Hello,

We rent and sell test kit to roofers and pond builders who weld plastic sheet. We need a portable electric vacuum pump in its own carrying case. The tester lifts the pump out, connects a clear test bell, stands it on a soaped seam and looks for bubbles. We expect to take 3,000 a year.

The pump must bring a 5 litre bell to 0.4 bar below atmosphere within four seconds. It must never pull more than 0.5 bar, even on a perfectly sealed bell, because the bells are rated for that. After switching off, the bell should come free by itself. Our bells have a G1/4 female port, and the tester needs at least 2 m of reach.

Supply is 230 V, 50 Hz, earthed, from an extension reel that takes CEE 7/7 plugs. The welder runs off the same generator, so please stay under 300 W. Work goes on from 0 to 50 °C, in dry weather, but soap solution gets everywhere. Nothing the pump gives off may mark the sheet. The kit travels on any side in a van, and nobody on a roof will top anything up.

The complete kit may weigh 12 kg, and the shut case may measure 600 x 450 x 220 mm. It is carried in one hand, so the handle must take 300 N. The case must open with gloves on, at no more than 40 N per fastening, and must not topple when it stands open and empty. Our depots have ordinary hand tools; replacing filters or worn parts must not mean setting the pump up again.

We can pay about 450 euros each. You build small motors and pumps at fitters' benches, not on an automatic line, so keep the tools simple, with few moving cores.

Regards,
Purchasing, seam-testing equipment

# The design

**Half a bar, quickly, and no more**

The bell sets the flow. With 0.35 litre in the hose, 5.35 litres must fall to 0.6 of atmospheric pressure: 5.35 x ln(1/0.6) / 4 s = 0.68 l/s, or 2.5 m³/h. A dry pump leaks through its gaps, so I aim for twice that.

Oil would seal those gaps, but an oil tank can't travel on its side and the exhaust would mist the sheet. That leaves a diaphragm or a dry rotary vane pump. A diaphragm at 2,800 rpm needs about 20 cm³ a stroke once dead space is counted. With 4 mm of stroke that is 50 cm², and half a bar on it is 250 N, coming and going 47 times a second in a light pump that stands loose on a roof. I take the vane pump, which runs evenly and needs no valves.

The rotor is 49 mm in diameter, the bore 56, the cylinder 28 long. With the rotor 3.43 off centre the gap runs from 0.07 at the top to 6.93 at the bottom. The swept volume is π x (31.43² - 24.5²) x 28 = 34 cm³ a turn, less 3 for the vanes: about 5 m³/h.

Five graphite vanes, 17 deep and 3 thick, are thrown out by the spin, with at least about 3 N each, so they need no springs. Their slots lie 11 mm off the rotor's centre. A radial slot of the same 18 mm depth would end 0.5 mm from the shaft's bore; these clear it by 4.3. About half of each vane stays in its slot at full reach.

The 0.5 bar limit needs a bleed valve that works unattended. A 7 mm ball is sprung up against a 5 mm bore in a hollow brass screw. The spring is 18.2 free and 14.3 fitted: 3.9 mm x 0.21 N/mm = 0.82 N, over 19.6 mm², lifts at 0.42 bar. I estimate 0.48 bar with the whole flow passing. Once a pump is set, shims fill the 0.25 mm left between the screw's head and its locknut, so the setting can't creep inward. There is no check valve: air leaks back through the pump, frees the bell and lets the motor start unloaded.

**One shaft, and clearances in hundredths**

Half a bar on 31 cm³ a turn takes 50,000 x 0.000031 / 2π = 0.25 N m. I size the motor for 0.5 N m at 2,800 rpm to cover rubbing vanes, seal and bearings. That is about 147 W at the shaft and an estimated 250 W from the mains.

A bought motor with a separate pump would need a coupling, a second pair of bearings and alignment at the bench. At 450 euros I put the pump rotor on the motor's own shaft, in two sealed 6202 bearings. Half a bar on the rotor's 49 x 28 face is 69 N, which bends the 12 mm thick overhang by about 0.004 mm, little against the 0.07 gap. The shaft is 420 stainless, because rust would seize the rotor, which floats along its key. A lip seal keeps the front bearing's air out of the pump.

The nickel-plated C45 rotor has 0.04 mm at each end, between two 3 mm graphite plates that tolerate a touch without oil. The cylinder is cast iron. Aluminium would be lighter, but 60 K of warming would add 0.02 mm to the 0.08 of total end play. A coat in the bore doesn't decide it: aluminium needs one against wear, iron against rust. At this volume iron is sand-cast, then milled, and nickel-plated with its dowel holes plugged; the bore and both faces are cut to leave room for the nickel.

Nobody can machine the 0.07 gap through that stack of parts, so the fitter sets it. The cylinder has two M5 screws of its own, tightened with a feeler foil over the rotor. Then the holes for two 4 mm dowels are reamed through cylinder and shield at 3.99, and opened to 4.02 in the cylinder alone. The dowels, 4.004 to 4.012 thick, sit tight in the shield, and the cylinder slides on them. Four more M5 screws clamp the port plate and end plate. A depot can take those off and change vanes while the cylinder keeps its place. The felts lie further out, under a cover with five screws.

The motor housing is extruded 6063, with ribs, feet and bolt channels in one section. A die-cast housing would need draft: 1° over 114 mm leaves 2 mm to bore away at one end. The shields, end plate and cover are A380 die castings; the shields' fits and the end plate's inner face are then machined. Stator and rotor cores are stamped, and the cage is cast into its core. Fan, cowl and terminal box are moulded in glass-filled nylon, the box in a flame-retardant grade. Foam gaskets, a cord gland and the switch's panel seal keep soap out of the box.

**A case with no insert but the hose**

A folded case in 1 mm steel has 0.81 m² of wall and weighs 6.4 kg. With 8.1 kg of pump, hose and cord that makes 14.5 kg. A double-walled HDPE case weighs 2.8 kg. Injection moulding would need two large, dear tools, so the shells are blow-moulded, with 2.2 mm skins, round corners and drafted walls.

The hose lies coiled round the pump and beds it, which saves an insert. The pump stands on four rubber buffers, above grooves that weld the floor's two skins together. With the barb screwed in, its top is 5.5 mm under the lid.

Each shell carries half the handle. At 300 N each half takes 150 N; as a simply supported tube over 190 mm it sees about 15 MPa, against some 25 at yield at room temperature, but only about 15 at 50 °C. Two short stainless rods form the hinge, in holes drilled in a jig. Two acetal latches clip onto bars of the lid, and a stiff nose snaps under a lip on the base. The lid stops at 140°, and two heels carry the floor back past the centre of mass of the open, empty case.

**Putting it together**

Bearings, seals, shims, capacitor, fuse, thermal cut-out, switch, gland, silencer, hose, cord and standard screws are bought. The stator is wound and varnished, and the heated housing shrunk over it and pinned. Front shield, rotor with bearings, wave washer and rear shield follow, drawn up by four long M4 bolts. Next come shaft seal, inner plate, key, pump rotor and cylinder; the gap is set and dowelled, then vanes, plates, felts and cover go on. Barb, silencer, regulator, fan, cowl, feet and terminal box finish the pump. The lid is pinned to its base, the latches clip on, and pump, cord and hose go in.

**Check against the request**

The strap, regulator cap, stronger grip and non-staining feet that I name below aren't yet in the model that follows, and they hold up the release.

- Bell to 0.4 bar in 4 s: 1.9 s worked without leakage. The 0.07 x 28 mm gap alone may leak 0.39 l/s, which makes it 2.9 s; to be tested.
- Never above 0.5 bar: lifts at 0.42, estimated 0.48 at full bleed; to be tested with the shims in. Without them the screw could turn in by 0.25 mm; the spring would add 0.25 x 0.21 / 19.6 = 0.0027 N/mm², or 0.03 bar, and 0.51 is too much. Soap could also dry on the ball through the screw's open bore and hold it shut; a splash cap, too open to clog, must keep it out.
- Bell frees itself: to be tested.
- G1/4 port and 2 m reach: met, with a male G1/4 coupling and 2.65 m of hose.
- 230 V, earthed, CEE 7/7: met; earth resistance is to be tested on every pump.
- Under 300 W: estimated 250 W; to be tested.
- 0 to 50 °C: about 100 W of motor loss goes into the fan's air; to be tested at 50 °C.
- Soap solution: to be tested; the terminal box has gaskets, but splashes can get in through the fan's grille.
- No topping up: met; there is no oil.
- No marks on the sheet: to be tested; a felt has to catch the graphite dust in the exhaust. The black natural-rubber feet can stain light sheet too, and need a non-staining grade.
- Travel on any side: missed. Nothing can leak, but only the hose beds the pump; it needs a strap, and then a test.
- 12 kg: met, 10.9 kg; that leaves 1.1 kg for the strap and the stronger grip.
- 600 x 450 x 220: met, 545 x 409 x 195 over the handle.
- Handle 300 N: not shown at 50 °C, where the stress worked above meets the yield. The grip needs a thicker skin or a deeper section; then to be tested, since blown walls vary.
- Opening at 40 N: estimated 19 N per latch; to be tested.
- Open, empty case stands: floor estimated to reach 14 mm behind the centre of mass; to be tested.
- Depot service without setting up: met for felts, vanes and port plate, which come out while the cylinder stays; not yet shown for the inner plate and shaft seal. These lie behind it, and dowels tight in both pieces would hold it fast, so it slides off them. A hole reamed at 4.02 may reach 4.03, which leaves 4.03 - 4.004 = 0.026 of play. The cylinder returns to within half of that, to a gap of 0.057 to 0.083. The rotor's 0.03 of play on the shaft and the shaft's bend of 0.004 can leave 0.023 of that when cold. Hot, the aluminium shield outgrows the iron cylinder; the gap left then must be worked out before release. The widest gap adds 0.013 x 28 = 0.36 mm² of slit, which leaks at most 0.07 l/s of outside air. At half a bar that swells to 0.14 l/s, a tenth of the pump's 1.4.
- Few moving cores: met; of the injection moulds, only those for the latch and the terminal box need slides.
- 450 euros: not costed; parts, tools and bench time must be priced at 3,000 a year before release. The shared shaft, extruded housing, blown case and missing insert serve it.

The loose pump can't stay. A badly coiled hose lets the pump slide about in the van; a strap must hold it down. Its path between pump and hose, a buckle that opens with gloves on and its anchors have to be worked out, and the anchors in the blown skin have to be tested.

Two more weak spots set the choice of parts. Soapy water drawn into the hose would rust a bare iron bore, so the cylinder is nickel-plated like the rotor; the plating's wear under the vanes is to be tested. The pump must also run dry for some minutes after use, and its instructions, still to be written, must say so. The switch latches, so with a thermal cut-out that recloses when cool an overheated pump would restart by itself; this cut-out is a self-holding one, which stays open until the pump is switched off.

design.py (build123d, millimetres) builds the pieces and their assembly, and ends with product, the parts list, where each made piece names the folder of its shop programs. Its other words: bodies: what moves as one, the first standing still; joins: how the copies of a body hold; joints: a tree, each at 0 in the pose drawn; after: joints that move first; holds_by: the pair that keeps a setting, or hand, or load; stops: copies that meet at the end of a range; followers: pushed along until they touch; springs: their two ends; cables: drawn only; order: each copy with the way it comes from, and how far; show: about six seconds of the product at work; along: threaded on before the wire is fixed; tube: a soft hose that may be pinched shut; in_place: wound, tied or threaded where it sits; limbs: a latch, tab or flap that bends as part of its piece; yearly: how many are made in a year; spec: the ratings, loads, sizes and flows of such a product; harnesses: wires and cables with their ends, holds and runs, cut to length; tolerances: datums, sizes and fits that matter, by piece. Part 1 of 2:

FILE: design.py
"""Portable dry rotary vane vacuum pump for seam testing, with hose and cord in a blow-moulded case."""
import math
from functools import cache

from build123d import *


# Case
CASE_W, CASE_D, CORNER_R, EDGE_R, RIM_R = 545, 404, 50, 22, 4
BASE_H, LID_H = 110, 85
SKIN, FLOOR = 2.2, 10  # blown wall, and both skins of a floor with the air between
FRONT, REAR = -CASE_D / 2, CASE_D / 2
WELL_W, WELL_D, WELL_Y, WELL_R, WELL_EDGE_R = 513, 354, -6, 36, 14
OUTER_DRAFT, WELL_DRAFT = 2, 7
NOTCH, BULGE = (160, 49, 61), (172, 42, 57)  # round the handle, outside and inside: width, depth, flank angle
GRIP_W, GRIP_D, GRIP_H, GRIP_OUT = 203, 17, 18, 5
STEP_H, STEP_X, STEP_Y = 19, 207, 135
DIMPLE_D, DIMPLE_PITCH = 22, (400, 254)  # in the corners of the lid's floor
TONGUE_OUT, TONGUE_W, TONGUE_H, TONGUE_END, CASE_PLAY = 7.7, 6.5, 1.2, 150, 0.8
BEAD_OUT, BEAD_W, BEAD_H = 6.2, 3, 0.6  # round the handle's opening
KNUCKLE_R, KNUCKLES, END_PLAY = 6.5, (24, 212, 230), 2  # the middle knuckle locates the lid; the outer ones leave room for shrinkage
HINGE_Y, LID_OPEN, LAND_DOWN = REAR - 8, 140, 22
ROD_D, ROD_L, ROD_HEAD, ROD_HOLES = 9, 50, (11.5, 1.5), (8.9, 9.3)  # a short rod at each end of the hinge, and its holes in base and lid
HEEL_X, HEEL_W, HEEL_D, HEEL_FLANK, HEEL_DRAFT = 150, 40, 32, 35, 1  # two heels carry the floor back to y = 196, behind the empty, open case's centre of mass
BLOW_HOLE, BLOW_AT = 8, (0, REAR, -LAND_DOWN)
LATCH_X, LATCH_W, LATCH_L, LATCH_T, LATCH_OPEN = 182, 62, 52, 3, 14
RECESS_W, RECESS_D = LATCH_W + 2, 10
CATCH_W, CATCH_TOP, CATCH_END, CATCH_RAMP, CATCH_STEP = 26, 17, 36, 45, ((0, -27), (2, -23), (2, -18.5), (0, -13))
PIVOT_D, PIVOT_Y, PIVOT_DOWN, CLIP_R, CLIP_W = 7, FRONT + 3.7, 4, 6, 14
CLIP_BORE = PIVOT_D - 0.06  # a light drag only; the nose keeps the latch shut
NOSE_Z, NOSE_W, NOSE_TIP, DETENT = -PIVOT_DOWN - CATCH_END, 26, 6.4, (4.6, 1.15)  # the detent's crest (y, z) stands 0.9 behind the catch's lip
WINDOW_TOP, LATCH_STOP = -5, (7.75, -3.05)  # the clips' lower jaws end at (y, z), on the lid's rim, so that the latch can't swing inward

# Motor. Its pieces and the pump's are built about the shaft as z, with y up and x toward the hinge.
HOUSING_X, HOUSING_L, TUBE_R, RIB_R = -50, 114, 59, 70
RIB_ANGLES = (30, 70, 110, 150, 170, 190, 210, 270, 330)
PAD_X, PAD_W, TOP_PAD_W = 62, 32, 28
SOLE, FLANGE_T, FOOT_X, FOOT_IN, BUFFER_H = 70, 5, 63, 12, 10
STATOR_D, STATOR_BORE, CORE_L, AIR_GAP = 110, 58, 35, 0.3
SLOTS, SLOT_W, SLOT_IN, SLOT_OUT, LINER_T, LINER_OUT, COIL_END = 24, 4.6, 30, 44, 0.25, 2, 20
WEDGE_X, WEDGE_LEG = 31.8, 3  # a wedge's arch bears on both tooth lips, and its legs lap the liner
PHASE_R, COIL_OUT = (SLOT_IN + SLOT_OUT) / 2, LINER_OUT + 1  # the film between the two phases' end turns, and where these begin
BARS, BAR_ENDS = 18, ((25.2, 5), (21, 3.5))  # pear-shaped bars: place and diameter of each end
END_RING_IN, END_RING_OUT, END_RING_T, END_RING_WALL = 12, 28.2, 15, 5.6  # sized for the die-casting alloy: 38 ohm referred, 0.5 N m at 2800 rpm
TIE_R, TIE_ANGLES, TIE_L, TIE_THREAD, TIE_SHANK = 63, (50, 130, 230, 310), 125, 14, 3.55  # M4; the tips stay 1 under the pump's face
STATOR_PIN_D, STATOR_PIN_L, STATOR_PIN_Z = 4, 10, 10  # holds the core when the housing is hot
CUT_OUT_SIZE, CUT_OUT_ANGLE = (4, 18, 8), 50
BEARING_D, BEARING_BORE, BEARING_W, HUB_D = 35, 15, 11, 44  # ISO 15 size 6202-2RS
SEAL_D, SEAL_W = 19, 3  # lip seal between pump chamber and front bearing
FRONT_T, FRONT_SEAT, REAR_T, REAR_SEAT, WAVE_H = 7, 2, 5, 16.5, 1.5  # flanges and bearing shoulders
SPIGOT_D, SPIGOT_L, SHAFT_HOLE, DIE_STOCK = STATOR_D - 0.03, 4, 17, 0.5
COWL_R, COWL_L, COWL_T, COWL_EDGE_R, COWL_DRAFT = 71, 72, 2.2, 24, 1.5
COWL_ANGLES, COWL_SCREW_Z = (90, 210, 330), 11
FAN_Z, FAN_D, FAN_HUB_L, FAN_FLAT, FAN_GRIP, FAN_LAND, CLIP_PLAY = 27, 112, 20, 5, 0.07, 6, 0.2  # pressed onto a knurl with a flat
SHAFT_D, SHAFT_PLAY, CAGE_SEAT, CAGE_GRIP, COLLAR_D = 12, 0.03, 20, 0.04, 22  # the cage rotor is pressed up to the collar
KEY_W, KEY_L, KEY_FLOOR, KEY_TOP, KEY_PLAY = 4, 20, 3.5, 7.8, 0.05  # DIN 6885, sliding fit

# Pump head
BLOCK_W, BLOCK_LOW, BLOCK_TOP, BLOCK_R, HEAD_LOW, HEAD_R = 104, 15, 55, 5, -60, 8
BODY_W, BODY_LOW, COOLING_RIBS = 72, -48, (-45.5, -30, -14.5, 1)
CYLINDER_L, PLATE_T, END_T, COVER_T = 28, 3, 7, 7
BORE_D, ROTOR_D, OFFSET, END_GAP = 56, 49, 3.43, 0.04
VANES, VANE_T, VANE_H, VANE_OFF, VANE_BEVEL, VANE_ROOT, VANE_PLAY = 5, 3, 17, 11, 23, 3.9, 0.06  # a reversed vane clears the root too
VENT_W, VENT_DEPTH, VENT_Y = 3, 2, VANE_OFF + 2
ROTOR_L = CYLINDER_L - 2 * END_GAP
HEAD_SCREWS = [(x, y) for x in (-28, 28) for y in (-40, 40)]
CYLINDER_SCREWS, SUNK_D, SUNK = [(0, 44), (0, -40)], 9.5, 6  # tightened with a 0.07 feeler foil over the rotor
DOWELS, DOWEL_D, DOWEL_L, DOWEL_IN, DOWEL_FREE = [(-14, 42), (14, -40)], 4, 20, 8, 18  # reamed through both pieces once that gap is set
DOWEL_PLAY = 0.02  # then opened in the cylinder alone, so that it slides off for service and returns to its gap
PORT_X, REGULATOR_X = 41, 16
G14, G18 = (13.16, 1.337, 11.8), (9.73, 0.907, 8.8)  # ISO 228 G1/4 and G1/8: major, pitch, tap drill
PORT_THREAD, PORT_DEPTH, PASSAGE_Y, PASSAGE_D = 12, 33, 24, 7
KIDNEYS, KIDNEY_R, KIDNEY_W = ((130, 95), (-5, 60)), 27.5, 6  # inlet and exhaust: start, arc
BLEED, BLEED_W = [(REGULATOR_X, 32), (-18, 32), (-PORT_X, PASSAGE_Y)], 5  # regulator to inlet
GASKET_T, GASKET_GAP, STOP_D = 2, 1.6, 8  # stops round the cover's screws set the squeeze
COVER_SCREWS, SCREW_SEAT = [(0, 0), *[(x, y) for x in (-44, 44) for y in (-46, 43)]], 2.4  # the middle one takes the gasket's push off the end plate
LAND, CHAMBER_Y, CHAMBER_H, PLENUM_H = 4, 31, 4.5, 3  # the gasket's lands, and the rooms over and under a felt
FELT_T, FELT_SQUEEZE, FELT_RIM, PEGS = 4, 0.5, 2.5, [(15, 14), (15, -14), (36, -17), (37, 2)]
BARB_AF, BARB_HEX, BARB_L, BARB_THREAD, BARB_BORE, BARB_RING, BARB_RELIEF = 17, 6, 27, 11.5, 8, 1.5, 2.5
SEAT_D, SEAT_BORE, SEAT_L, SEAT_HEAD, SEAT_SLOT, SEAT_LEAD, SEAT_RELIEF, BALL_D = 10, 5, 15, (13, 3), 1.5, 0.7, 1.5, 7  # M10 x 1
NUT_T, NUT_GAP = 5, 0.25  # shims fill the gap once the pump is set; without them the screw could creep in, to 0.51 bar
VALVE_DEPTH, SPRING_DEPTH, SPRING_D, SPRING_WIRE = 26, 29, 5.8, 0.45
SPRING_COILS, SPRING_FREE = 11, 18.2  # as set, the ball lifts at 0.42 bar and passes all that the pump draws at 0.48
SEAT_Z = NUT_T + NUT_GAP - SEAT_L
BALL_Z = SEAT_Z - math.sqrt(BALL_D ** 2 - SEAT_BORE ** 2) / 2
SPRING_L = round(SPRING_DEPTH + BALL_Z - math.sqrt(BALL_D ** 2 - (SPRING_D - 2 * SPRING_WIRE) ** 2) / 2, 2)

# Terminal box, built with its floor on z = 0, y up and x toward the gland
BOX_X, BOX_DOWN, BOX_W, BOX_H, BOX_D, BOX_T, BOX_R = 19, 8, 78, 80, 38, 2.5, 6
GLAND_AT, SWITCH_AT = (10, 20), (17, 26)  # (y, z) in the side, (x, z) in the top
BOX_SCREWS = [(x, BOX_DOWN + y) for x in (-31, 27) for y in (-9, 9)]
BOX_FEET, BOX_FOOT_H = [(x, -25.5) for x in (-35, 35)], 2.1  # they prop the box's overhang on a rib of the housing
EARTH_AT, LEADS_AT, EAR_AT = (-8, 15), (-17, 5), (28.5, -18)
GLAND_HOLE, SWITCH_HOLE = 16.4, 12.4  # for M16 x 1.5 and M12 x 0.75
WINDOW_AT, WINDOW, LEAD_HOLE = (-4, 8.5), (40, 24), 10
FOAM_GAP, FLOOR_STOP_D, LID_STOP_D = 1.4, 7.5, 5.6  # stops round the screws set the foam's squeeze
FUSE_AT, BOSS_H, RING_T = (-12, 29), 9, 0.8  # RING_T: the earth wire's ring terminal
FUSE_D, FUSE_L, FUSE_Z, HOLDER_T, LUG_X = 5.2, 20, 9, 3, 14  # IEC 60127, 5 x 20
LID_SCREWS = [(x * (BOX_W / 2 - 5), y * (BOX_H / 2 - 5)) for x in (-1, 1) for y in (-1, 1)]

# Hose, from its coupling to the end that goes on the barb
HOSE_D, HOSE_BORE = 20, 13
HOSE_WAY = [(35, -123, 52), (88, -122, 48), (135, -105, 48), (176, -64, 55), (192, -10, 65), (179, 55, 78), (138, 109, 88), (80, 143, 92),
            (8, 154, 93), (-70, 133, 95), (-129, 83, 98), (-157, 20, 100), (-156, -32, 100), (-134, -76, 98), (-89, -109, 95),
            (-35, -124, 92), (14, -126, 90), (71, -118, 86), (118, -92, 81), (153, -50, 76), (167, -6, 72), (159, 44, 69),
            (128, 96, 67), (71, 135, 66), (7, 151, 65), (-57, 147, 63), (-116, 119, 60), (-162, 52, 56), (-173, -25, 51),
            (-146, -79, 44), (-88, -107, 35), (0, -109, 24), (80, -91, 20.2), (131, -49, 20), (152, 29, 20), (129, 91, 20),
            (60, 128, 20), (-40, 138, 20), (-103, 133, 20), (-140, 114, 20), (-166, 68, 20)]
HOSE_STRAIGHT = 32

# Cord, from the plug to the gland
CORD_D, PLUG_FLATS = 7, 35
CORD_WAY = [[-190, 42, 27], [-218, 60, 24], [-231, 95, 18], [-229, 125, 16], [-208, 148, 15], [-178, 150, 14], [-168, 122, 14], [-182, 92, 14],
            [-205, 72, 14], [-230, 50, 18], [-242, 5, 40], [-242, -45, 42], [-212, -85, 22], [-180, -104, 14], [-145, -104, 14], [-105, -88, 14],
            [-72, -70, 14], [-72, -38, 14], [-102, -38, 14], [-122, -75, 16], [-150, -98, 21], [-185, -103, 22], [-222, -76, 16], [-233, -30, 17],
            [-235, 20, 19], [-237, 62, 32], [-234, 117, 30], [-207, 150, 30], [-163, 151, 30], [-120, 125, 38], [-95, 98, 58], [-72, 81, 84]]

# Places along the shaft
AXIS_Z = FLOOR + BUFFER_H + SOLE
SHIELD_X = HOUSING_X + HOUSING_L
CORE_X = HOUSING_X + (HOUSING_L - CORE_L) / 2
CYLINDER_X = SHIELD_X + FRONT_T + PLATE_T
END_X = CYLINDER_X + CYLINDER_L + PLATE_T
GASKET_X = END_X + END_T
BEARINGS_X = (HOUSING_X - REAR_SEAT + WAVE_H, SHIELD_X + FRONT_SEAT - BEARING_W)
FAN_X, KEY_X = HOUSING_X - FAN_Z, CYLINDER_X + CYLINDER_L / 2
CLIP_X, CLIP_GROOVE = FAN_X - FAN_HUB_L - CLIP_PLAY, (9, 1.15)  # DIN 6799
SHAFT_START, FLAT_END = CLIP_X - 4.8, FAN_X + 0.5
SHAFT_STEPS = [(SHAFT_D - SHAFT_PLAY, FAN_X), (14.8, BEARINGS_X[0] - 1), (BEARING_BORE, BEARINGS_X[0] + BEARING_W),
               (CAGE_SEAT - 0.6, CORE_X - 1), (CAGE_SEAT, CORE_X + CORE_L), (COLLAR_D, BEARINGS_X[1] - 3),
               (CAGE_SEAT, BEARINGS_X[1]), (BEARING_BORE, BEARINGS_X[1] + BEARING_W + 1),
               (SHAFT_D - SHAFT_PLAY, CYLINDER_X + CYLINDER_L - 1)]  # diameter, and where it ends

UP = (Align.CENTER, Align.CENTER, Align.MIN)
DOWN = (Align.CENTER, Align.CENTER, Align.MAX)
CUT = Mode.SUBTRACT


def slope(angle):
    return math.tan(math.radians(angle))


def polar(r, angle):
    return (r * math.cos(math.radians(angle)), r * math.sin(math.radians(angle)))


RODS = [Plane((s * (KNUCKLES[2] - 0.5), HINGE_Y, 0), z_dir=(s, 0, 0)) for s in (1, -1)]  # under their heads, in a shell's coordinates
TIES = [polar(TIE_R, a) for a in TIE_ANGLES]
COIL_ENDS = (-COIL_OUT - COIL_END, CORE_L + COIL_OUT)
PASSAGES = [(-PORT_X, PASSAGE_Y), (PORT_X, PASSAGE_Y)]
STATOR_PIN = Plane((PAD_X, 0, STATOR_PIN_Z), z_dir=(-1, 0, 0)).location  # in the core's coordinates
FEET = [(x, -SOLE, z) for x in (-FOOT_X, FOOT_X) for z in (FOOT_IN, HOUSING_L - FOOT_IN)]


def rounded(corners):
    """A face through corners (x, y, radius), counter-clockwise."""
    with BuildSketch() as s:
        Polygon(*[c[:2] for c in corners], align=None)
        for x, y, r in corners:
            fillet(s.vertices().sort_by_distance((x, y, 0))[0], r)
    return s.sketch


def grown(sketch, by):
    with BuildSketch() as s:
        add(sketch)
        if by:
            offset(amount=by)
    return s.sketch


def drafted(sketch, z0, z1, angle):
    """The sketch at z0, extruded to z1 and narrowing by the draft angle."""
    with BuildPart() as p:
        with BuildSketch(Plane.XY.offset(z0)):
            add(sketch)
        extrude(amount=z1 - z0)
        draft(p.faces().filter_by(Plane.XY, reverse=True), Plane.XY.offset(z0), angle if z1 > z0 else -angle)
    return p.part


def turned(*profile):
    """A solid about z through (radius, z)."""
    with BuildPart() as p:
        with BuildSketch(Plane.XZ):
            Polygon(*profile, align=None)
        revolve(axis=Axis.Z)
    return p.part


def ring(outer, bore, length):
    return turned((bore / 2, 0), (outer / 2, 0), (outer / 2, length), (bore / 2, length))


# ---------------------------------------------------------------- case
# A shell has its rim on z = 0 and its outside downward. It is its form less the same form, t = SKIN under the surface.

def notched(w, d, r, notch_w, notch_d, angle):
    """A rounded rectangle with the handle's notch in its front edge."""
    half = [(notch_w / 2 - notch_d / slope(angle), notch_d - d / 2, 10), (notch_w / 2, -d / 2, 28), (w / 2, -d / 2, r), (w / 2, d / 2, r)]
    return rounded(half + [(-x, y, r) for x, y, r in reversed(half)])


def tub(plan, top, depth, lean, edge_r):
    """A drafted solid under the plan, with a round lower edge."""
    with BuildPart() as p:
        add(drafted(plan, top, -depth, lean))
        fillet(p.edges().group_by(Axis.Z)[0], edge_r)
    return p.part


def lump(profile, x0, x1, t):
    """A profile (y, z) from x0 to x1, with round ends."""
    with BuildPart() as p:
        with BuildSketch(Plane.YZ.offset(x0 + t)):
            add(grown(profile, -t))
        extrude(amount=x1 - x0 - 2 * t)
        fillet(p.faces().filter_by(Axis.X).edges(), RIM_R - t)
    return p.part


def wall_step(length, t):
    """The scoops that leave two stiffening ledges in a wall that faces -y; they fade out at both ends."""
    lean, low = STEP_H * slope(WELL_DRAFT), -STEP_H - t / 5
    with BuildPart() as p:
        with BuildSketch(Plane.YZ), Locations((t, 0)):
            Polygon((-6, 3), (-6, low - STEP_H - 6), (-lean - 0.4, low - STEP_H + 2), (-lean, low - 2), (-0.4, low + 2), (0, 3), align=None)
        extrude(amount=length, both=True)
        with BuildSketch(), Locations((0, t - 4.5)):
            Trapezoid(length + 44, 11, 18)
        extrude(amount=3 * STEP_H, both=True, mode=Mode.INTERSECT)
    return p.part


def latch_recess(h, t, step):
    """step: (height, z) of the low step that its back wall has beside a catch."""
    wall = [(FRONT + RECESS_D + (2 - z) * slope(OUTER_DRAFT) - high, z, 6) for high, z in ((0, -h - 20), *step, (0, 20))]
    with BuildPart() as p:
        with BuildSketch(Plane.YZ):
            add(grown(rounded([(FRONT - 50, 20, 5), (FRONT - 50, -h - 20, 5), *wall]), t))
        extrude(amount=RECESS_W, both=True)
        with BuildSketch(Plane.XY.offset(2)), Locations((0, FRONT)):
            Rectangle(RECESS_W + 2 * t, 60)
        extrude(amount=-h - 2, taper=-OUTER_DRAFT, mode=Mode.INTERSECT)
        fillet([e for e in p.edges() if e.bounding_box().min.Y > FRONT and abs(e.center().X) > 1], 2.5 + t)
    return p.part


def tongue(z, height, width):
    """A bead on the base's rim, a groove in the lid's; it stops at the hinge, the handle and the latches."""
    gaps = [(0, TONGUE_END + 50, CASE_W + 20), (0, FRONT, GRIP_W + 6), (-LATCH_X, FRONT, RECESS_W + 16), (LATCH_X, FRONT, RECESS_W + 16)]
    with BuildSketch() as plan, Locations((0, WELL_Y)):
        for out, mode in ((TONGUE_OUT + width / 2, Mode.ADD), (TONGUE_OUT - width / 2, CUT)):
            RectangleRounded(WELL_W + 2 * out, WELL_D + 2 * out, WELL_R + out, mode=mode)
    with BuildPart() as p:
        add(drafted(plan.sketch, z, z + height, 62))
        for x, y, length in gaps:
            with BuildSketch(mode=Mode.PRIVATE) as gap, Locations((x, y)):
                Rectangle(length + TONGUE_W - width, 100 + TONGUE_W - width)
            add(drafted(gap.sketch, z, z + height, -70), mode=CUT)
    return p.part


def knuckles(lid, t):
    middle, long, end = KNUCKLES
    spans = [(-end, -long), (-middle, middle), (long, end)]
    if lid:
        spans = [(END_PLAY - long, -middle - CASE_PLAY), (middle + CASE_PLAY, long - END_PLAY)]
    with BuildSketch() as profile:
        SlotCenterPoint((HINGE_Y, -10), (HINGE_Y, 0), 2 * KNUCKLE_R)
    return [lump(profile.sketch, *span, t) for span in spans]


def hinge_relief(t):
    """Room for the other shell's knuckles. The steep lands of the two shells meet when the lid is open."""
    clear, fall = KNUCKLE_R + CASE_PLAY, 48
    top = -clear / math.sin(math.radians(fall)) - 5 / slope(fall)
    crease = polar(clear / math.sin(math.radians(LID_OPEN / 2 - fall)), -LID_OPEN / 2)
    foot = (LAND_DOWN / slope(LID_OPEN / 2), -LAND_DOWN)
    with BuildPart() as p:
        with BuildSketch(Plane.YZ), Locations((HINGE_Y, 0)):
            add(grown(rounded([(top, 5, 0.5), (*crease, 3), (*foot, 0.5), (70, -LAND_DOWN, 0.5), (70, 5, 0.5)]), t))
        extrude(amount=CASE_W, both=True)
    return p.part


def catch(t):
    """Its top is a ramp that swings a hanging latch aside; below is a lip for the latch's nose."""
    back, low = FRONT + RECESS_D + 8, -CATCH_END
    profile = rounded([(back, -5, 4.2), (FRONT + (CATCH_TOP - 5) / slope(CATCH_RAMP), -5, 4.2), (FRONT, -CATCH_TOP, 4.2),
                       (FRONT + 0.5, low - 3, 4.2), (back, low + 7, 4.2)])
    return lump(profile, -CATCH_W / 2, CATCH_W / 2, t)


def heel(t):
    root = HEEL_W / 2 + HEEL_D / slope(HEEL_FLANK)
    half = [(root, REAR - 2 * HEEL_D, 9), (root, REAR - HEEL_D, 9), (HEEL_W / 2, REAR, 15)]
    return tub(grown(rounded(half + [(-x, y, r) for x, y, r in reversed(half)]), -t), -t - 2, BASE_H - t, HEEL_DRAFT, 5 - t)


def handle_bead(z, height, width):
    """The rim's bead, or groove, round the handle's opening."""
    notch_w, notch_d, angle = NOTCH
    low = GRIP_D - GRIP_OUT
    half = [(notch_w / 2 - y / slope(angle), FRONT + y, r) for y, r in ((low, 2), (notch_d, 10))]
    opening = rounded(half + [(-x, y, r) for x, y, r in reversed(half)])
    return drafted(grown(opening, BEAD_OUT + width / 2) - grown(opening, BEAD_OUT - width / 2), z, z + height, 45)


@cache
def shell_outside(lid, t=0):
    h = LID_H if lid else BASE_H
    with BuildSketch() as grip, Locations((0, FRONT - GRIP_OUT + GRIP_D / 2)):
        RectangleRounded(GRIP_W - 2 * t, GRIP_D - 2 * t, 7 - t)
    with BuildPart() as p:
        add(tub(grown(notched(CASE_W, CASE_D, CORNER_R, *NOTCH), -t), -t, h - t, OUTER_DRAFT, EDGE_R - t))
        add(tub(grip.sketch, -t, GRIP_H - t, OUTER_DRAFT, 5.5 - t))
        fillet(p.edges(Select.NEW), 2 + 1.1 * t)
        with Locations((-LATCH_X, 0), (LATCH_X, 0)):
            add(latch_recess(h, t, () if lid else CATCH_STEP), mode=CUT)
        fillet(p.edges(Select.NEW).filter_by_position(Axis.Z, -h, -5), RIM_R + 0.5 - t)
        fillet(p.faces().sort_by(Axis.Z)[-1].edges(), RIM_R - t)
        if not lid:
            with Locations((-LATCH_X, 0), (LATCH_X, 0)):
                add(catch(t))
            fillet(p.edges(Select.NEW), 2 + t)
            # grooves weld the two skins together under the pump's feet
            with BuildSketch(Plane.XY.offset(-h)), Locations((0, WELL_Y)), GridLocations(0, FOOT_X, 1, 3):
                SlotOverall(400 + 2.1 * t, 18 + 2.1 * t)
            extrude(amount=FLOOR - 2 * SKIN + 1.5 + t, taper=25, mode=CUT)
            fillet(p.faces().sort_by(Axis.Z)[0].inner_wires().edges(), 5 - t)
            with Locations((-HEEL_X, 0), (HEEL_X, 0)):
                add(heel(t))
    return p.part


@cache
def shell_form(lid, t=0):
    depth = (LID_H if lid else BASE_H) - FLOOR
    short = STEP_X - GRIP_W / 2 - 8
    walls = [(0, WELL_D / 2, 0, 2 * STEP_X)]
    for s in (-1, 1):
        walls += [(s * WELL_W / 2, 0, -90 * s, 2 * STEP_Y), (s * (STEP_X - short / 2), -WELL_D / 2, 180, short)]
    with BuildPart() as p:
        add(shell_outside(lid, t))
        add(hinge_relief(t), mode=CUT)
        add(knuckles(lid, t))
        fillet(p.edges(Select.NEW), 1 + 1.05 * t)
        with Locations((0, WELL_Y)):
            add(tub(grown(notched(WELL_W, WELL_D, WELL_R, *BULGE), t + 0.2), 0, depth + t, WELL_DRAFT, WELL_EDGE_R + t), mode=CUT)
        fillet(p.faces().filter_by(Plane.XY).sort_by(Axis.Z)[-1].inner_wires().sort_by(SortBy.LENGTH)[-1].edges(), 3.5 - 0.9 * t)
        add([Pos(x, y + WELL_Y) * Rot(0, 0, turn) * wall_step(length, t) for x, y, turn, length in walls], mode=CUT)
        if lid:
            add([tongue(-t, -TONGUE_H - 0.2 + t / 10, TONGUE_W + 0.8), handle_bead(-t, -BEAD_H - 0.2, BEAD_W + 0.8)], mode=CUT)
            with Locations(*[(x, PIVOT_Y, -PIVOT_DOWN) for x in (-LATCH_X, LATCH_X)]):
                Cylinder(PIVOT_D / 2 - t, RECESS_W + 12, rotation=(0, 90, 0))
            fillet(p.edges(Select.NEW), 0.8 + t)
            with Locations((0, WELL_Y, -depth - t)), GridLocations(*DIMPLE_PITCH, 2, 2):
                Cone(DIMPLE_D / 2 - 1, DIMPLE_D / 2, 0.6, align=DOWN, mode=CUT)
        else:
            add([tongue(-t, TONGUE_H, TONGUE_W - t / 8), handle_bead(-t, BEAD_H, BEAD_W)])
            if t:  # round the welds
                fillet(p.faces().filter_by(Plane.XY).sort_by_distance((0, FOOT_X / 2, -depth))[0].inner_wires().edges(), 1.2)
    return p.part


def shell(lid):
    with BuildPart() as p:
        add(shell_form(lid))
        add(shell_form(lid, SKIN), mode=CUT)
        with Locations(*RODS):  # the drill sizes the hollow of the knuckles, so that their skin wraps the rod over its whole length
            Cylinder(ROD_HOLES[lid] / 2, 2 * (ROD_L + 2), mode=CUT)
        with Locations(BLOW_AT):
            Cylinder(BLOW_HOLE / 2, 12, rotation=(90, 0, 0), mode=CUT)
    return p.part


def make_case_base():
    return shell(lid=False)


def make_case_lid():
    return shell(lid=True)


def rod_profile():
    r, head, high = ROD_D / 2, ROD_HEAD[0] / 2, ROD_HEAD[1]
    return [(0, -ROD_L), (r - 0.7, -ROD_L), (r, 2 - ROD_L), (r, 0), (head, 0), (head, high - 0.5), (head - 0.5, high), (0, high)]


def make_hinge_rod():
    """A diamond knurl under the head bites into the base's knuckle; the knurl is left plain"""
    return turned(*rod_profile())


def nose_plan():
    half = [(NOSE_W / 2, 1 - CLIP_R, 1), (NOSE_W / 2 - 2, NOSE_TIP + 0.1, 4)]
    return rounded(half + [(-x, y, r) for x, y, r in reversed(half)])


def make_latch():
    """Hangs down from its pivot on the x axis, with its outside toward -y. The nose is stiff; the frame's long sides spring as it passes the lip."""
    inside = LATCH_T - CLIP_R
    with BuildPart() as nose:
        with BuildSketch(Plane.YZ), Locations((0, NOSE_Z)):
            Polygon((inside, -0.3), (inside, -0.3 - LATCH_T), (NOSE_TIP, -1.5), (NOSE_TIP, 0), DETENT, (2.4, -0.3), align=None)
        extrude(amount=NOSE_W / 2, both=True)
        with BuildSketch(*[Plane.YZ.offset(x) for x in (-7, 0, 7)]):  # ribs prop it, and slide down the catch's ramp
            Polygon((inside, NOSE_Z - 1.5), (inside, 1 - LATCH_L), (NOSE_TIP - 0.3, NOSE_Z - 1.5), align=None)
        extrude(amount=0.9, both=True)
        extrude(nose_plan(), LATCH_L, both=True, mode=Mode.INTERSECT)
    with BuildPart() as p:
        with BuildSketch(Plane.XZ.offset(-inside)) as frame:
            Rectangle(LATCH_W, LATCH_L - 3, align=(Align.CENTER, Align.MAX))
            fillet(frame.vertices().group_by(Axis.Y)[0], 8)
            with Locations((0, 5 - LATCH_L)):
                RectangleRounded(CATCH_W, 10, 3)
            with Locations((0, WINDOW_TOP)):
                RectangleRounded(CATCH_W + 4, WINDOW_TOP + 0.3 - NOSE_Z, 2, align=(Align.CENTER, Align.MAX), mode=CUT)
        extrude(amount=LATCH_T)
        with BuildSketch(Plane.YZ.offset(-LATCH_W / 2), Plane.YZ.offset(LATCH_W / 2 - CLIP_W)):
            Circle(CLIP_R)
            Polygon((0, 0), (inside, 0), (inside, -CLIP_R - 0.4), (2, -CLIP_R), (LATCH_STOP[0], -PIVOT_DOWN), (LATCH_STOP[0], 0), align=None)
        extrude(amount=CLIP_W)
        with BuildSketch(Plane.YZ):
            Circle(CLIP_BORE / 2)
            Polygon((0, -2.8), LATCH_STOP, (LATCH_STOP[0] + 1, 3.7), (0, 2.8), align=None)
        extrude(amount=LATCH_W / 2, both=True, mode=CUT)
        with BuildSketch(Plane.XZ.offset(-inside)):  # draft between the clips
            Rectangle(LATCH_W - 2 * CLIP_W, 3 * CLIP_R)
        extrude(amount=-2 * CLIP_R, taper=-2, mode=CUT)
        add(nose.part)
    return p.part


# ---------------------------------------------------------------- motor

def housing_section(bore):
    with BuildSketch() as s:
        Circle(TUBE_R)
        with Locations(*[Rot(0, 0, a) for a in RIB_ANGLES]):
            add(rounded([(TUBE_R - 3, -4, 0.5), (RIB_R, -2, 1.5), (RIB_R, 2, 1.5), (TUBE_R - 3, 4, 0.5)]))
        with Locations(*[Rot(0, 0, a) * Pos(TIE_R - 5, 0) for a in TIE_ANGLES]):
            SlotCenterToCenter(10, 11)
        with Locations((PAD_X - 5, 0)):
            RectangleRounded(10, PAD_W, 1)
        with Locations((0, PAD_X - 5)):
            RectangleRounded(TOP_PAD_W, 10, 1)
        top = FLANGE_T - SOLE
        leg = rounded([(37, -44, 0.5), (37, -SOLE, 2), (FOOT_X + 11, -SOLE, 1), (FOOT_X + 11, top, 1), (42, top, 3), (42, -44, 0.5)])
        add([leg, leg.mirror(Plane.YZ)])
        Circle(bore / 2, mode=CUT)
        with Locations(*TIES):
            Circle(2.5, mode=CUT)
    return s.sketch


def on_pad(x, y):
    """A place on the terminal box's floor, in the housing's coordinates."""
    return (PAD_X, y - BOX_DOWN, BOX_X - x - HOUSING_X)


def make_motor_housing():
    with BuildPart() as p:
        extrude(housing_section(STATOR_D), HOUSING_L, dir=(0, 0, 1))
        chamfer(p.edges().filter_by(GeomType.CIRCLE).filter_by(lambda e: abs(e.radius - STATOR_D / 2) < 0.01), 0.5)
        with Locations(*[Plane(at, z_dir=(0, 1, 0)) for at in FEET]):
            Cylinder(3.3, FLANGE_T, align=UP, mode=CUT)
        for at, d in [(LEADS_AT, LEAD_HOLE), (EARTH_AT, 4), *[(at, 4) for at in BOX_SCREWS]]:
            with Locations(Plane(on_pad(*at), z_dir=(1, 0, 0))):
                Cylinder(d / 2, 12, align=DOWN, mode=CUT)
        with Locations(Pos(0, 0, CORE_X - HOUSING_X) * STATOR_PIN):
            Cylinder(STATOR_PIN_D / 2, STATOR_PIN_L, align=UP, mode=CUT)
    return p.part


def stator_slot(inset):
    with BuildSketch() as s:
        with Locations((SLOT_IN, 0)):
            SlotOverall(2 * (SLOT_OUT - SLOT_IN - inset), SLOT_W - 2 * inset)
        split(bisect_by=Plane.YZ.offset(SLOT_IN + (LINER_T if inset else 0)))
    return s.sketch


def stator_stack():
    with BuildPart() as p:
        with BuildSketch():
            Circle((STATOR_D + 0.09) / 2)
            Circle(STATOR_BORE / 2, mode=CUT)
            with PolarLocations(0, SLOTS):
                add(stator_slot(0), mode=CUT)
            with PolarLocations(SLOT_IN, SLOTS):
                Rectangle(4, 2, mode=CUT)
        extrude(amount=CORE_L)
    return p.part


def make_stator_core():
    with BuildPart() as p:
        add(stator_stack())
        with Locations(STATOR_PIN):
            Cylinder(STATOR_PIN_D / 2, STATOR_PIN_L, align=UP, mode=CUT)
    return p.part


def make_slot_liner():
    with BuildPart() as p:
        with BuildSketch(Plane.XY.offset(-LINER_OUT)):
            add(stator_slot(0))
            split(bisect_by=Plane.YZ.offset(SLOT_IN + LINER_T))
            add(stator_slot(LINER_T), mode=CUT)
        extrude(amount=CORE_L + 2 * LINER_OUT)
    return p.part


def wedge_form(inset):
    with BuildSketch() as s:
        with Locations((WEDGE_X + WEDGE_LEG, 0)):
            SlotCenterToCenter(2 * WEDGE_LEG, SLOT_W - 2 * (LINER_T + inset))
        split(bisect_by=Plane.YZ.offset(WEDGE_X + WEDGE_LEG), keep=Keep.BOTTOM)
    return s.sketch


def make_slot_wedge():
    """Closes the slot's mouth from inside the liner."""
    with BuildPart() as p:
        with BuildSketch(Plane.XY.offset(-LINER_OUT)):
            add(wedge_form(0))
            add(wedge_form(LINER_T), mode=CUT)
        extrude(amount=CORE_L + 2 * LINER_OUT)
    return p.part


def make_phase_film():
    return ring(2 * (PHASE_R + LINER_T), 2 * PHASE_R, COIL_END)


def make_winding():
    """Main and auxiliary phase, as the room that they fill."""
    with BuildSketch() as side:
        add(stator_slot(LINER_T))
        split(bisect_by=Plane.YZ.offset(WEDGE_X + WEDGE_LEG))
        add(wedge_form(LINER_T))
    with BuildPart() as p:
        with BuildSketch(Plane.XZ), Locations(*[(PHASE_R, z + COIL_END / 2) for z in COIL_ENDS]):
            RectangleRounded(SLOT_OUT - SLOT_IN, COIL_END, 4)
        revolve(axis=Axis.Z)
        with BuildSketch(Plane.XY.offset(-COIL_OUT - 3)), PolarLocations(0, SLOTS):
            add(side.sketch)
        extrude(amount=CORE_L + 2 * (COIL_OUT + 3))
        with Locations(*[(0, 0, z) for z in COIL_ENDS]):
            add(make_phase_film(), mode=CUT)
    return p.part


def cage_bars():
    (far, wide), (near, narrow) = BAR_ENDS
    turn = 90 + math.degrees(math.asin((wide - narrow) / 2 / (far - near)))
    flank = [Vector(r, 0) + polar(d / 2, turn) for r, d in BAR_ENDS]
    with BuildSketch() as bar:
        with BuildLine():
            RadiusArc((far + wide / 2, 0), flank[0], -wide / 2)
            Line(*flank)
            RadiusArc(flank[1], (near - narrow / 2, 0), -narrow / 2)
            mirror(about=Plane.XZ)
        make_face()
    with BuildSketch() as s, PolarLocations(0, BARS):  # without skew
        add(bar.sketch)
    return s.sketch


def rotor_stack(stock):
    with BuildPart() as p:
        with BuildSketch():
            Circle(STATOR_BORE / 2 - AIR_GAP + stock)
            Circle((CAGE_SEAT - CAGE_GRIP) / 2 - stock, mode=CUT)
            add(cage_bars(), mode=CUT)
        extrude(amount=CORE_L)
    return p.part


def make_rotor_core():
    return rotor_stack(0)


def make_cage():
    """A groove in each end ring keeps its walls even, and takes the balancing weight."""
    a, b, t, wall = END_RING_IN, END_RING_OUT, -END_RING_T, END_RING_WALL
    with BuildPart() as p:
        add(turned((a, 0), (a + 0.6, t), (a + wall - 0.3, t), (a + wall, -wall), (b - wall, -wall), (b - wall + 0.3, t), (b - 0.4, t), (b, 0)))
        fillet(p.edges().filter_by_position(Axis.Z, -wall - 0.1, 0.1 - wall).filter_by(GeomType.CIRCLE), 1.5)
        mirror(about=Plane.XY.offset(CORE_L / 2))
        extrude(cage_bars(), CORE_L, dir=(0, 0, 1))
    return p.part


def shaft_profile():
    """(radius, z) from the fan's end to the pump's, with a chamfer on each end and shoulder."""
    steps = [(0, SHAFT_START), *SHAFT_STEPS, (0, None)]
    points = []
    for (d, z), (following, _) in zip(steps, steps[1:]):
        a, b = d / 2, following / 2
        c = min(abs(b - a), 0.5)
        points += [(a, z), (b - c, z), (b, z + 0.5)] if b > a else [(a, z - 0.5), (a - c, z), (b, z)]
    return list(dict.fromkeys((round(r, 3), z) for r, z in points))


def make_shaft():
    with BuildPart() as p:
        add(turned(*shaft_profile()))
        with Locations((0, 0, CLIP_X - CLIP_GROOVE[1])):
            add(ring(SHAFT_D + 1, *CLIP_GROOVE), mode=CUT)
        with Locations((0, FAN_FLAT + 2, FLAT_END)):
            Box(SHAFT_D, 4, 30, align=DOWN, mode=CUT)
        with BuildSketch(Plane((0, KEY_FLOOR, KEY_X), x_dir=(0, 0, 1), z_dir=(0, 1, 0))):
            SlotOverall(KEY_L, KEY_W)
        extrude(amount=KEY_W, mode=CUT)
    return p.part


def head_outline():
    half = [(BLOCK_W / 2, HEAD_LOW, HEAD_R), (BLOCK_W / 2, BLOCK_TOP, BLOCK_R)]
    return rounded(half + [(-x, y, r) for x, y, r in reversed(half)])


def cast_spigot(top):
    r = SPIGOT_D / 2
    return turned((r - 4.6, top), (r - 4, -SPIGOT_L), (r + 0.4, -SPIGOT_L), (r + 0.7, top))


def spigot_cut():
    r = SPIGOT_D / 2
    return turned((r, 0), (r, 0.5 - SPIGOT_L), (r - 0.5, -SPIGOT_L), (80, -SPIGOT_L), (80, 0))


def front_shield_casting():
    """Both shields seat on the housing at z = 0 and have their outside toward +z."""
    web, mouth, core = FRONT_T - 3.5, FRONT_SEAT - BEARING_W, BEARING_D / 2 - 0.3
    with BuildSketch() as seat:
        Circle(TUBE_R)
        with Locations(*TIES):
            Circle(5.5)
        Circle(SPIGOT_D / 2 - 2, mode=CUT)
    with BuildPart() as p:
        add(turned((0, web), (RIB_R - 0.2, web), (RIB_R, FRONT_T + DIE_STOCK), (0, FRONT_T + DIE_STOCK)))
        add(drafted(head_outline(), FRONT_T + DIE_STOCK, web, 3))
        add(drafted(seat.sketch, web, -DIE_STOCK, 3))
        add(cast_spigot(web))
        with Locations(*[(*at, -SPIGOT_L) for at in HEAD_SCREWS + CYLINDER_SCREWS]):
            Cone(5, 5.4, web + SPIGOT_L, align=UP)
            Cone(1.9, 1.45, web + SPIGOT_L + 1, align=UP, mode=CUT)
        with Locations(*[(*at, -SPIGOT_L) for at in DOWELS]):
            Cone(3.6, 4, web + SPIGOT_L, align=UP)
        add(turned((0, web), (0, mouth), (HUB_D / 2 - 0.5, mouth), (HUB_D / 2, web)))
        add(turned((0, mouth), (core, mouth), (core - 0.55, FRONT_SEAT - DIE_STOCK), (14.7, FRONT_SEAT - DIE_STOCK), (14.5, web),
                   (SEAL_D / 2 - 0.3, web), (SEAL_D / 2 - 0.7, FRONT_T + DIE_STOCK), (0, FRONT_T + DIE_STOCK)), mode=CUT)
    return p.part


def bearing_bore(mouth, shoulder):
    r = BEARING_D / 2
    return turned((0, mouth), (r + 0.5, mouth), (r, mouth + 0.5), (r, shoulder), (0, shoulder))


def make_front_shield():
    with BuildPart() as p:
        add(front_shield_casting())
        split(bisect_by=Plane.XY.offset(FRONT_T), keep=Keep.BOTTOM)
        add([spigot_cut(), bearing_bore(FRONT_SEAT - BEARING_W, FRONT_SEAT)], mode=CUT)
        for places, d in ((TIES, 4), (HEAD_SCREWS + CYLINDER_SCREWS, 5), ([(0, 0)], SEAL_D)):
            with Locations(*places):
                Hole(d / 2)
        with Locations(*[(*at, FRONT_T) for at in DOWELS]):  # blind, so that neither chips nor dowels get into the motor
            Cylinder(DOWEL_D / 2, DOWEL_IN, align=DOWN, mode=CUT)
            Cylinder(DOWEL_D / 2 - 0.15, DOWEL_IN + 1, align=DOWN, mode=CUT)
    return p.part


def cowl_radius(z):
    return COWL_R - z * slope(COWL_DRAFT)


def rear_shield_casting():
    core, post, end = BEARING_D / 2 - 0.25, COWL_SCREW_Z + 6, REAR_SEAT + 3
    post_r = cowl_radius(REAR_T) - COWL_T - 0.03
    with BuildPart() as p:
        with BuildSketch(Plane.XY.offset(REAR_T)):
            Circle(TUBE_R)
            with Locations(*[Rot(0, 0, a) * Pos(TIE_R - 5, 0) for a in TIE_ANGLES]):
                SlotCenterToCenter(10, 10)
            with Locations(*[Rot(0, 0, a) * Pos(TIE_R, 0) for a in COWL_ANGLES]):
                Rectangle(16, 12)
            Circle(post_r, mode=Mode.INTERSECT)
        extrude(amount=-REAR_T - DIE_STOCK, taper=2.5)
        with Locations((0, 0, 1.5)):
            Cylinder(SPIGOT_D / 2 - 2, 5, align=DOWN, mode=CUT)
        add(cast_spigot(1.5))
        with BuildSketch(Plane.XY.offset(REAR_T)):  # posts for the cowl
            with Locations(*[Rot(0, 0, a) * Pos(post_r, 0) for a in COWL_ANGLES]):
                Rectangle(13, 12)
            Circle(post_r, mode=Mode.INTERSECT)
        extrude(amount=post - REAR_T, taper=COWL_DRAFT)
        add(turned((0, REAR_T), (HUB_D / 2, REAR_T), (HUB_D / 2 - 0.8, end), (0, end)))
        add(turned((0, 1.5), (core, 1.5), (core - 0.65, REAR_SEAT - DIE_STOCK), (14.7, REAR_SEAT - DIE_STOCK), (14.5, REAR_SEAT + 0.5),
                   (SHAFT_HOLE / 2 + 0.4, REAR_SEAT + 0.5), (SHAFT_HOLE / 2, end), (0, end)), mode=CUT)
    return p.part


COWL_SCREWS = [Plane((*polar(cowl_radius(COWL_SCREW_Z - 3), a), COWL_SCREW_Z), z_dir=(*polar(1, a), 0)) for a in COWL_ANGLES]


def make_rear_shield():
    with BuildPart() as p:
        add(rear_shield_casting())
        add([spigot_cut(), bearing_bore(1.5, REAR_SEAT)], mode=CUT)
        with Locations(*TIES):
            Hole(2.25)
        with Locations(*COWL_SCREWS):
            Cylinder(2, 12, align=DOWN, mode=CUT)
    return p.part


def make_tie_bolt():
    """An M4 socket screw, longer than those sold; its thread is rolled up from the plain shank."""
    with BuildPart() as p:
        add(make_cap_screw(4, TIE_L, 7))
        with Locations((0, 0, TIE_THREAD - TIE_L)):
            add(ring(5, TIE_SHANK, TIE_L - TIE_THREAD), mode=CUT)
        fillet(p.edges().filter_by_position(Axis.Z, 0, 0).sort_by(SortBy.LENGTH)[0], 0.2)
    return p.part


def make_fan():
    with BuildPart() as p:
        Cylinder(FAN_D / 2, 2, align=UP)
        with BuildSketch(Plane.XY.offset(2)):
            Circle(9)
        extrude(amount=FAN_HUB_L - 2, taper=1)
        with BuildSketch(Plane.XY.offset(2)), PolarLocations(FAN_D / 2 - 20, 9):
            Rectangle(38, 2)
        extrude(amount=FAN_HUB_L - 3, taper=1)
        with BuildSketch(mode=Mode.PRIVATE) as bore:
            Circle((SHAFT_D - SHAFT_PLAY - FAN_GRIP) / 2)
            split(bisect_by=Plane.XZ.offset(-FAN_FLAT))
        low, high = (FAN_HUB_L - FAN_LAND) / 2, (FAN_HUB_L + FAN_LAND) / 2  # drafted both ways from a straight land; the knurl's crests bite all along
        extrude(Pos(0, 0, low) * bore.sketch, FAN_LAND, dir=(0, 0, 1), mode=CUT)
        add([drafted(bore.sketch, low, 0, -0.6), drafted(bore.sketch, high, FAN_HUB_L, -0.6)], mode=CUT)
        chamfer(p.faces().sort_by(Axis.Z)[0].inner_wires().edges(), 0.6)
    return p.part


def cowl_form(t):
    with BuildPart() as p:
        Cone(COWL_R - t, cowl_radius(COWL_L - t) - t, COWL_L - t, align=UP)
        fillet(p.edges().sort_by(Axis.Z)[-1], COWL_EDGE_R - t)
    return p.part


def cowl_moulding():
    with BuildPart() as p:
        add(cowl_form(0))
        add(cowl_form(COWL_T), mode=CUT)
        grille = [at for at in GridLocations(9.5, 9.5, 8, 8) if at.position.length < 40]
        with BuildSketch(Plane.XY.offset(COWL_L)), Locations(*grille):
            Rectangle(7, 7)
        extrude(amount=-COWL_T, taper=3, mode=CUT)
    return p.part


def make_cowl():
    with BuildPart() as p:
        add(cowl_moulding())
        with Locations(*COWL_SCREWS):
            Cylinder(2.25, 8, mode=CUT)
    return p.part


def make_label(z0, z1, start, arc):
    with BuildPart() as p:
        with BuildSketch(Plane.XZ.rotated((0, 0, start))):
            Polygon((cowl_radius(z0), z0), (cowl_radius(z0) + 0.3, z0), (cowl_radius(z1) + 0.3, z1), (cowl_radius(z1), z1), align=None)
        revolve(axis=Axis.Z, revolution_arc=arc)
    return p.part


# ---------------------------------------------------------------- pump head

def cylinder_casting(stock):
    """Drafted both ways from its middle, z = 0."""
    root, tip = BODY_W / 2, BLOCK_W / 2
    ribs = [corner for y in COOLING_RIBS for corner in ((root, y - 2.5, 3), (tip - 2, y - 2.5, 2), (tip - 2, y + 2.5, 2), (root, y + 2.5, 3))]
    half = ribs[1:] + [(root, BLOCK_LOW, 3), (tip, BLOCK_LOW, 3), (tip, BLOCK_TOP + 2, 3)]
    with BuildPart() as p:
        with BuildSketch():
            add(rounded(half + [(-x, y, r) for x, y, r in reversed(half)]))
        extrude(amount=CYLINDER_L / 2 + stock, taper=1)
        with Locations((0, -OFFSET)):
            Cone(BORE_D / 2 - 2.5, BORE_D / 2 - 2, CYLINDER_L / 2 + stock, align=UP, mode=CUT)
        mirror(about=Plane.XY)
    return p.part


def drilled(thread, drill, depth):
    """A tapped port, down from z = 0 to the drill's point."""
    return turned((0, 0), (thread / 2, 0), (thread / 2, -PORT_THREAD), (drill / 2, -PORT_THREAD), (drill / 2, -depth), (0, -depth - drill / 2 / slope(70)))


def top_port(x):
    return Plane((x, BLOCK_TOP, 0), x_dir=(1, 0, 0), z_dir=(0, 1, 0)).location


def make_cylinder():
    with BuildPart() as p:
        add(cylinder_casting(0))
        split(bisect_by=Plane.XZ.offset(-BLOCK_TOP))
        for places, d in (([(0, -OFFSET)], BORE_D), (HEAD_SCREWS + CYLINDER_SCREWS, 5.5), (DOWELS, DOWEL_D + DOWEL_PLAY)):
            with Locations(*places):
                Hole(d / 2)
        for places, d, depth in ((CYLINDER_SCREWS, SUNK_D, SUNK), (DOWELS, BLEED_W, DOWEL_FREE)):
            with Locations(*[(*at, CYLINDER_L / 2) for at in places]):
                Cylinder(d / 2, depth, align=DOWN, mode=CUT)
        for x, (major, _, drill) in ((-PORT_X, G14), (PORT_X, G18)):
            with Locations(top_port(x)):
                add(drilled(major, drill, PORT_DEPTH), mode=CUT)
        with Locations(top_port(REGULATOR_X)):
            for d, depth in ((SEAT_D, PORT_THREAD), (SEAT_D - 1, VALVE_DEPTH), (6.5, SPRING_DEPTH)):
                Cylinder(d / 2, depth, align=DOWN, mode=CUT)
        face = Plane.XY.offset(CYLINDER_L / 2)
        with BuildSketch(face):
            with Locations(*PASSAGES):
                Circle(PASSAGE_D / 2)
            with Locations(BLEED[0]):
                Circle(BLEED_W / 2)
        extrude(amount=-CYLINDER_L / 2, mode=CUT)
        with BuildSketch(face):
            for a, b in zip(BLEED, BLEED[1:]):
                SlotCenterPoint((Vector(a) + Vector(b)) / 2, b, BLEED_W)
        extrude(amount=-BLEED_W, mode=CUT)
    return p.part


def plate_outline():
    """The graphite plates stay 1 inside the cylinder's face: metal backs them all over on both sides, and guards their edges."""
    root, tip = BODY_W / 2 - 1, BLOCK_W / 2 - 1
    half = [(root, BODY_LOW + 1, 4), (root, BLOCK_LOW + 1, 4), (tip, BLOCK_LOW + 1, 3), (tip, BLOCK_TOP - 1, 4)]
    return rounded(half + [(-x, y, r) for x, y, r in reversed(half)])


INNER_HOLES = (([(0, 0)], SHAFT_D + 0.6), (HEAD_SCREWS + CYLINDER_SCREWS + DOWELS, 5.5))
PORT_HOLES = ((HEAD_SCREWS, 5.5), (PASSAGES, PASSAGE_D))


def kidneys():
    with BuildSketch() as s:
        for start, arc in KIDNEYS:
            with BuildLine(mode=Mode.PRIVATE) as middle:
                CenterArc((0, 0), KIDNEY_R, start, arc)
            SlotArc(middle.edge(), KIDNEY_W)
    return s.faces()


def graphite_plate(holes, ports=()):
    with BuildPart() as p:
        with BuildSketch():
            add(plate_outline())
            for port in ports:
                add(port, mode=CUT)
        extrude(amount=PLATE_T)
        for places, d in holes:
            with Locations(*places):
                Hole(d / 2)
    return p.part


def make_inner_plate():
    return graphite_plate(INNER_HOLES)


def make_port_plate():
    return graphite_plate(PORT_HOLES, kidneys())


def vane_slot():
    with BuildSketch() as s, Locations((VANE_ROOT, VANE_OFF)):
        Rectangle(VANE_H + 3, VANE_T, align=(Align.MIN, Align.CENTER))
    return s.sketch


def make_pump_rotor():
    """Floats on its key between the two graphite plates, and turns counter-clockwise about z."""
    with BuildPart() as p:
        with BuildSketch():
            Circle(ROTOR_D / 2)
            Circle(SHAFT_D / 2, mode=CUT)
            Rectangle(KEY_W + KEY_PLAY, KEY_TOP, align=(Align.CENTER, Align.MIN), mode=CUT)
            with PolarLocations(0, VANES):
                add(vane_slot(), mode=CUT)
        extrude(amount=ROTOR_L)
        # a groove along each slot's leading wall keeps the vane's heel at the same pressure as its tip
        with BuildSketch(Plane.XY.offset(ROTOR_L)), PolarLocations(0, VANES), Locations((VANE_ROOT + ROTOR_D / 4, VENT_Y)):
            SlotOverall(ROTOR_D / 2, VENT_W)
        extrude(amount=-VENT_DEPTH, mode=CUT)
    return p.part


def make_vane():
    """Slides along x, with its bevelled tip outward."""
    y = (VANE_T - VANE_PLAY) / 2
    with BuildPart() as p:
        with BuildSketch():
            Polygon((0, -y), (VANE_H, -y), (VANE_H - 2 * y * slope(VANE_BEVEL), y), (0, y), align=None)
        extrude(amount=ROTOR_L)
    return p.part


def vane_out(angle):
    """Where the vane's heel stands in the slot at that angle while its tip is on the bore."""
    cx, cy = polar(OFFSET, -90 - angle)
    y = (VANE_T - VANE_PLAY) / 2
    tip = ((VANE_H, VANE_OFF - y), (VANE_H - 2 * y * slope(VANE_BEVEL), VANE_OFF + y))
    return min(cx + math.sqrt((BORE_D / 2 - 0.01) ** 2 - (v - cy) ** 2) - u for u, v in tip)


def chamber(inset=0, under=False):
    """The exhaust chamber."""
    near, far, y, boss = LAND / 2 + inset, BLOCK_W / 2 - LAND - inset, CHAMBER_Y - inset, 7.5 + inset
    u, v = PORT_X - PASSAGE_D, PASSAGE_Y - PASSAGE_D
    corner = [(far, v, 3), (u, v, 6), (u, y, 3)] if under else [(far, y, 3)]
    return rounded([(near, -y, 3), (far, -y, 3), *corner, (near, y, 3), (near, boss + 3, 3), (boss, boss - 4, 5), (boss, 4 - boss, 5), (near, -boss - 3, 3)])


def screw_rooms(width):
    """Above and below the chambers, where the head screws lie."""
    spans = ((CHAMBER_Y + LAND, BLOCK_TOP - LAND), (HEAD_LOW + LAND, -CHAMBER_Y - LAND))
    return [rounded([(-width / 2, low, 3), (width / 2, low, 3), (width / 2, high, 3), (-width / 2, high, 3)]) for low, high in spans]


def screw_pockets(width, mouth, floor):
    with BuildPart() as p:
        add([drafted(room, mouth, floor, 5) for room in screw_rooms(width)])
        fillet(p.edges().filter_by_position(Axis.Z, floor - 0.1, floor + 0.1), 0.8)
    return p.part


def end_plate_casting():
    """Backs the port plate and takes the head screws. Under each felt is a room that leads to the kidney port."""
    floor = END_T - PLENUM_H
    with BuildPart() as room:
        add(drafted(chamber(FELT_RIM, under=True), END_T, floor, 6))
        fillet(room.edges().group_by(Axis.Z)[0], 0.8)
        with Locations(*[(*at, floor) for at in PEGS]):
            Cone(2.2, 1.9, PLENUM_H, align=UP, mode=CUT)
    with BuildPart() as p:
        add(drafted(head_outline(), END_T, -DIE_STOCK, 2))
        add([room.part, room.part.mirror(Plane.YZ), screw_pockets(42, END_T, floor)], mode=CUT)
        add([drafted(port, -DIE_STOCK, floor + 0.5, -4) for port in kidneys()], mode=CUT)
        for places, d in (*PORT_HOLES, (COVER_SCREWS, 2.6)):
            with Locations(*[(*at, -DIE_STOCK) for at in places]):
                Cone(d / 2, d / 2 + 0.25, END_T + DIE_STOCK, align=UP, mode=CUT)
    return p.part

def make_end_plate():
    with BuildPart() as p:
        add(end_plate_casting())
        split(bisect_by=Plane.XY)
        with Locations(*COVER_SCREWS):
            Hole(2)
    return p.part


def cover_rooms():
    return [chamber(), chamber().mirror(Plane.YZ), *screw_rooms(BODY_W)]


def make_head_gasket():
    with BuildPart() as p:
        with BuildSketch():
            add(head_outline())
            add(cover_rooms(), mode=CUT)
            with Locations(*COVER_SCREWS):
                Circle(STOP_D / 2, mode=CUT)
        extrude(amount=GASKET_T)
    return p.part


def make_filter_felt():
    """Clamped at its rim between end plate and cover; its hole joins the passage to the room in the cover."""
    with BuildPart() as p:
        with BuildSketch():
            add(grown(chamber(), -0.3))
            with Locations(PASSAGES[1]):
                Circle(PASSAGE_D / 2, mode=CUT)
        extrude(amount=FELT_T / 2, both=True)
    return p.part
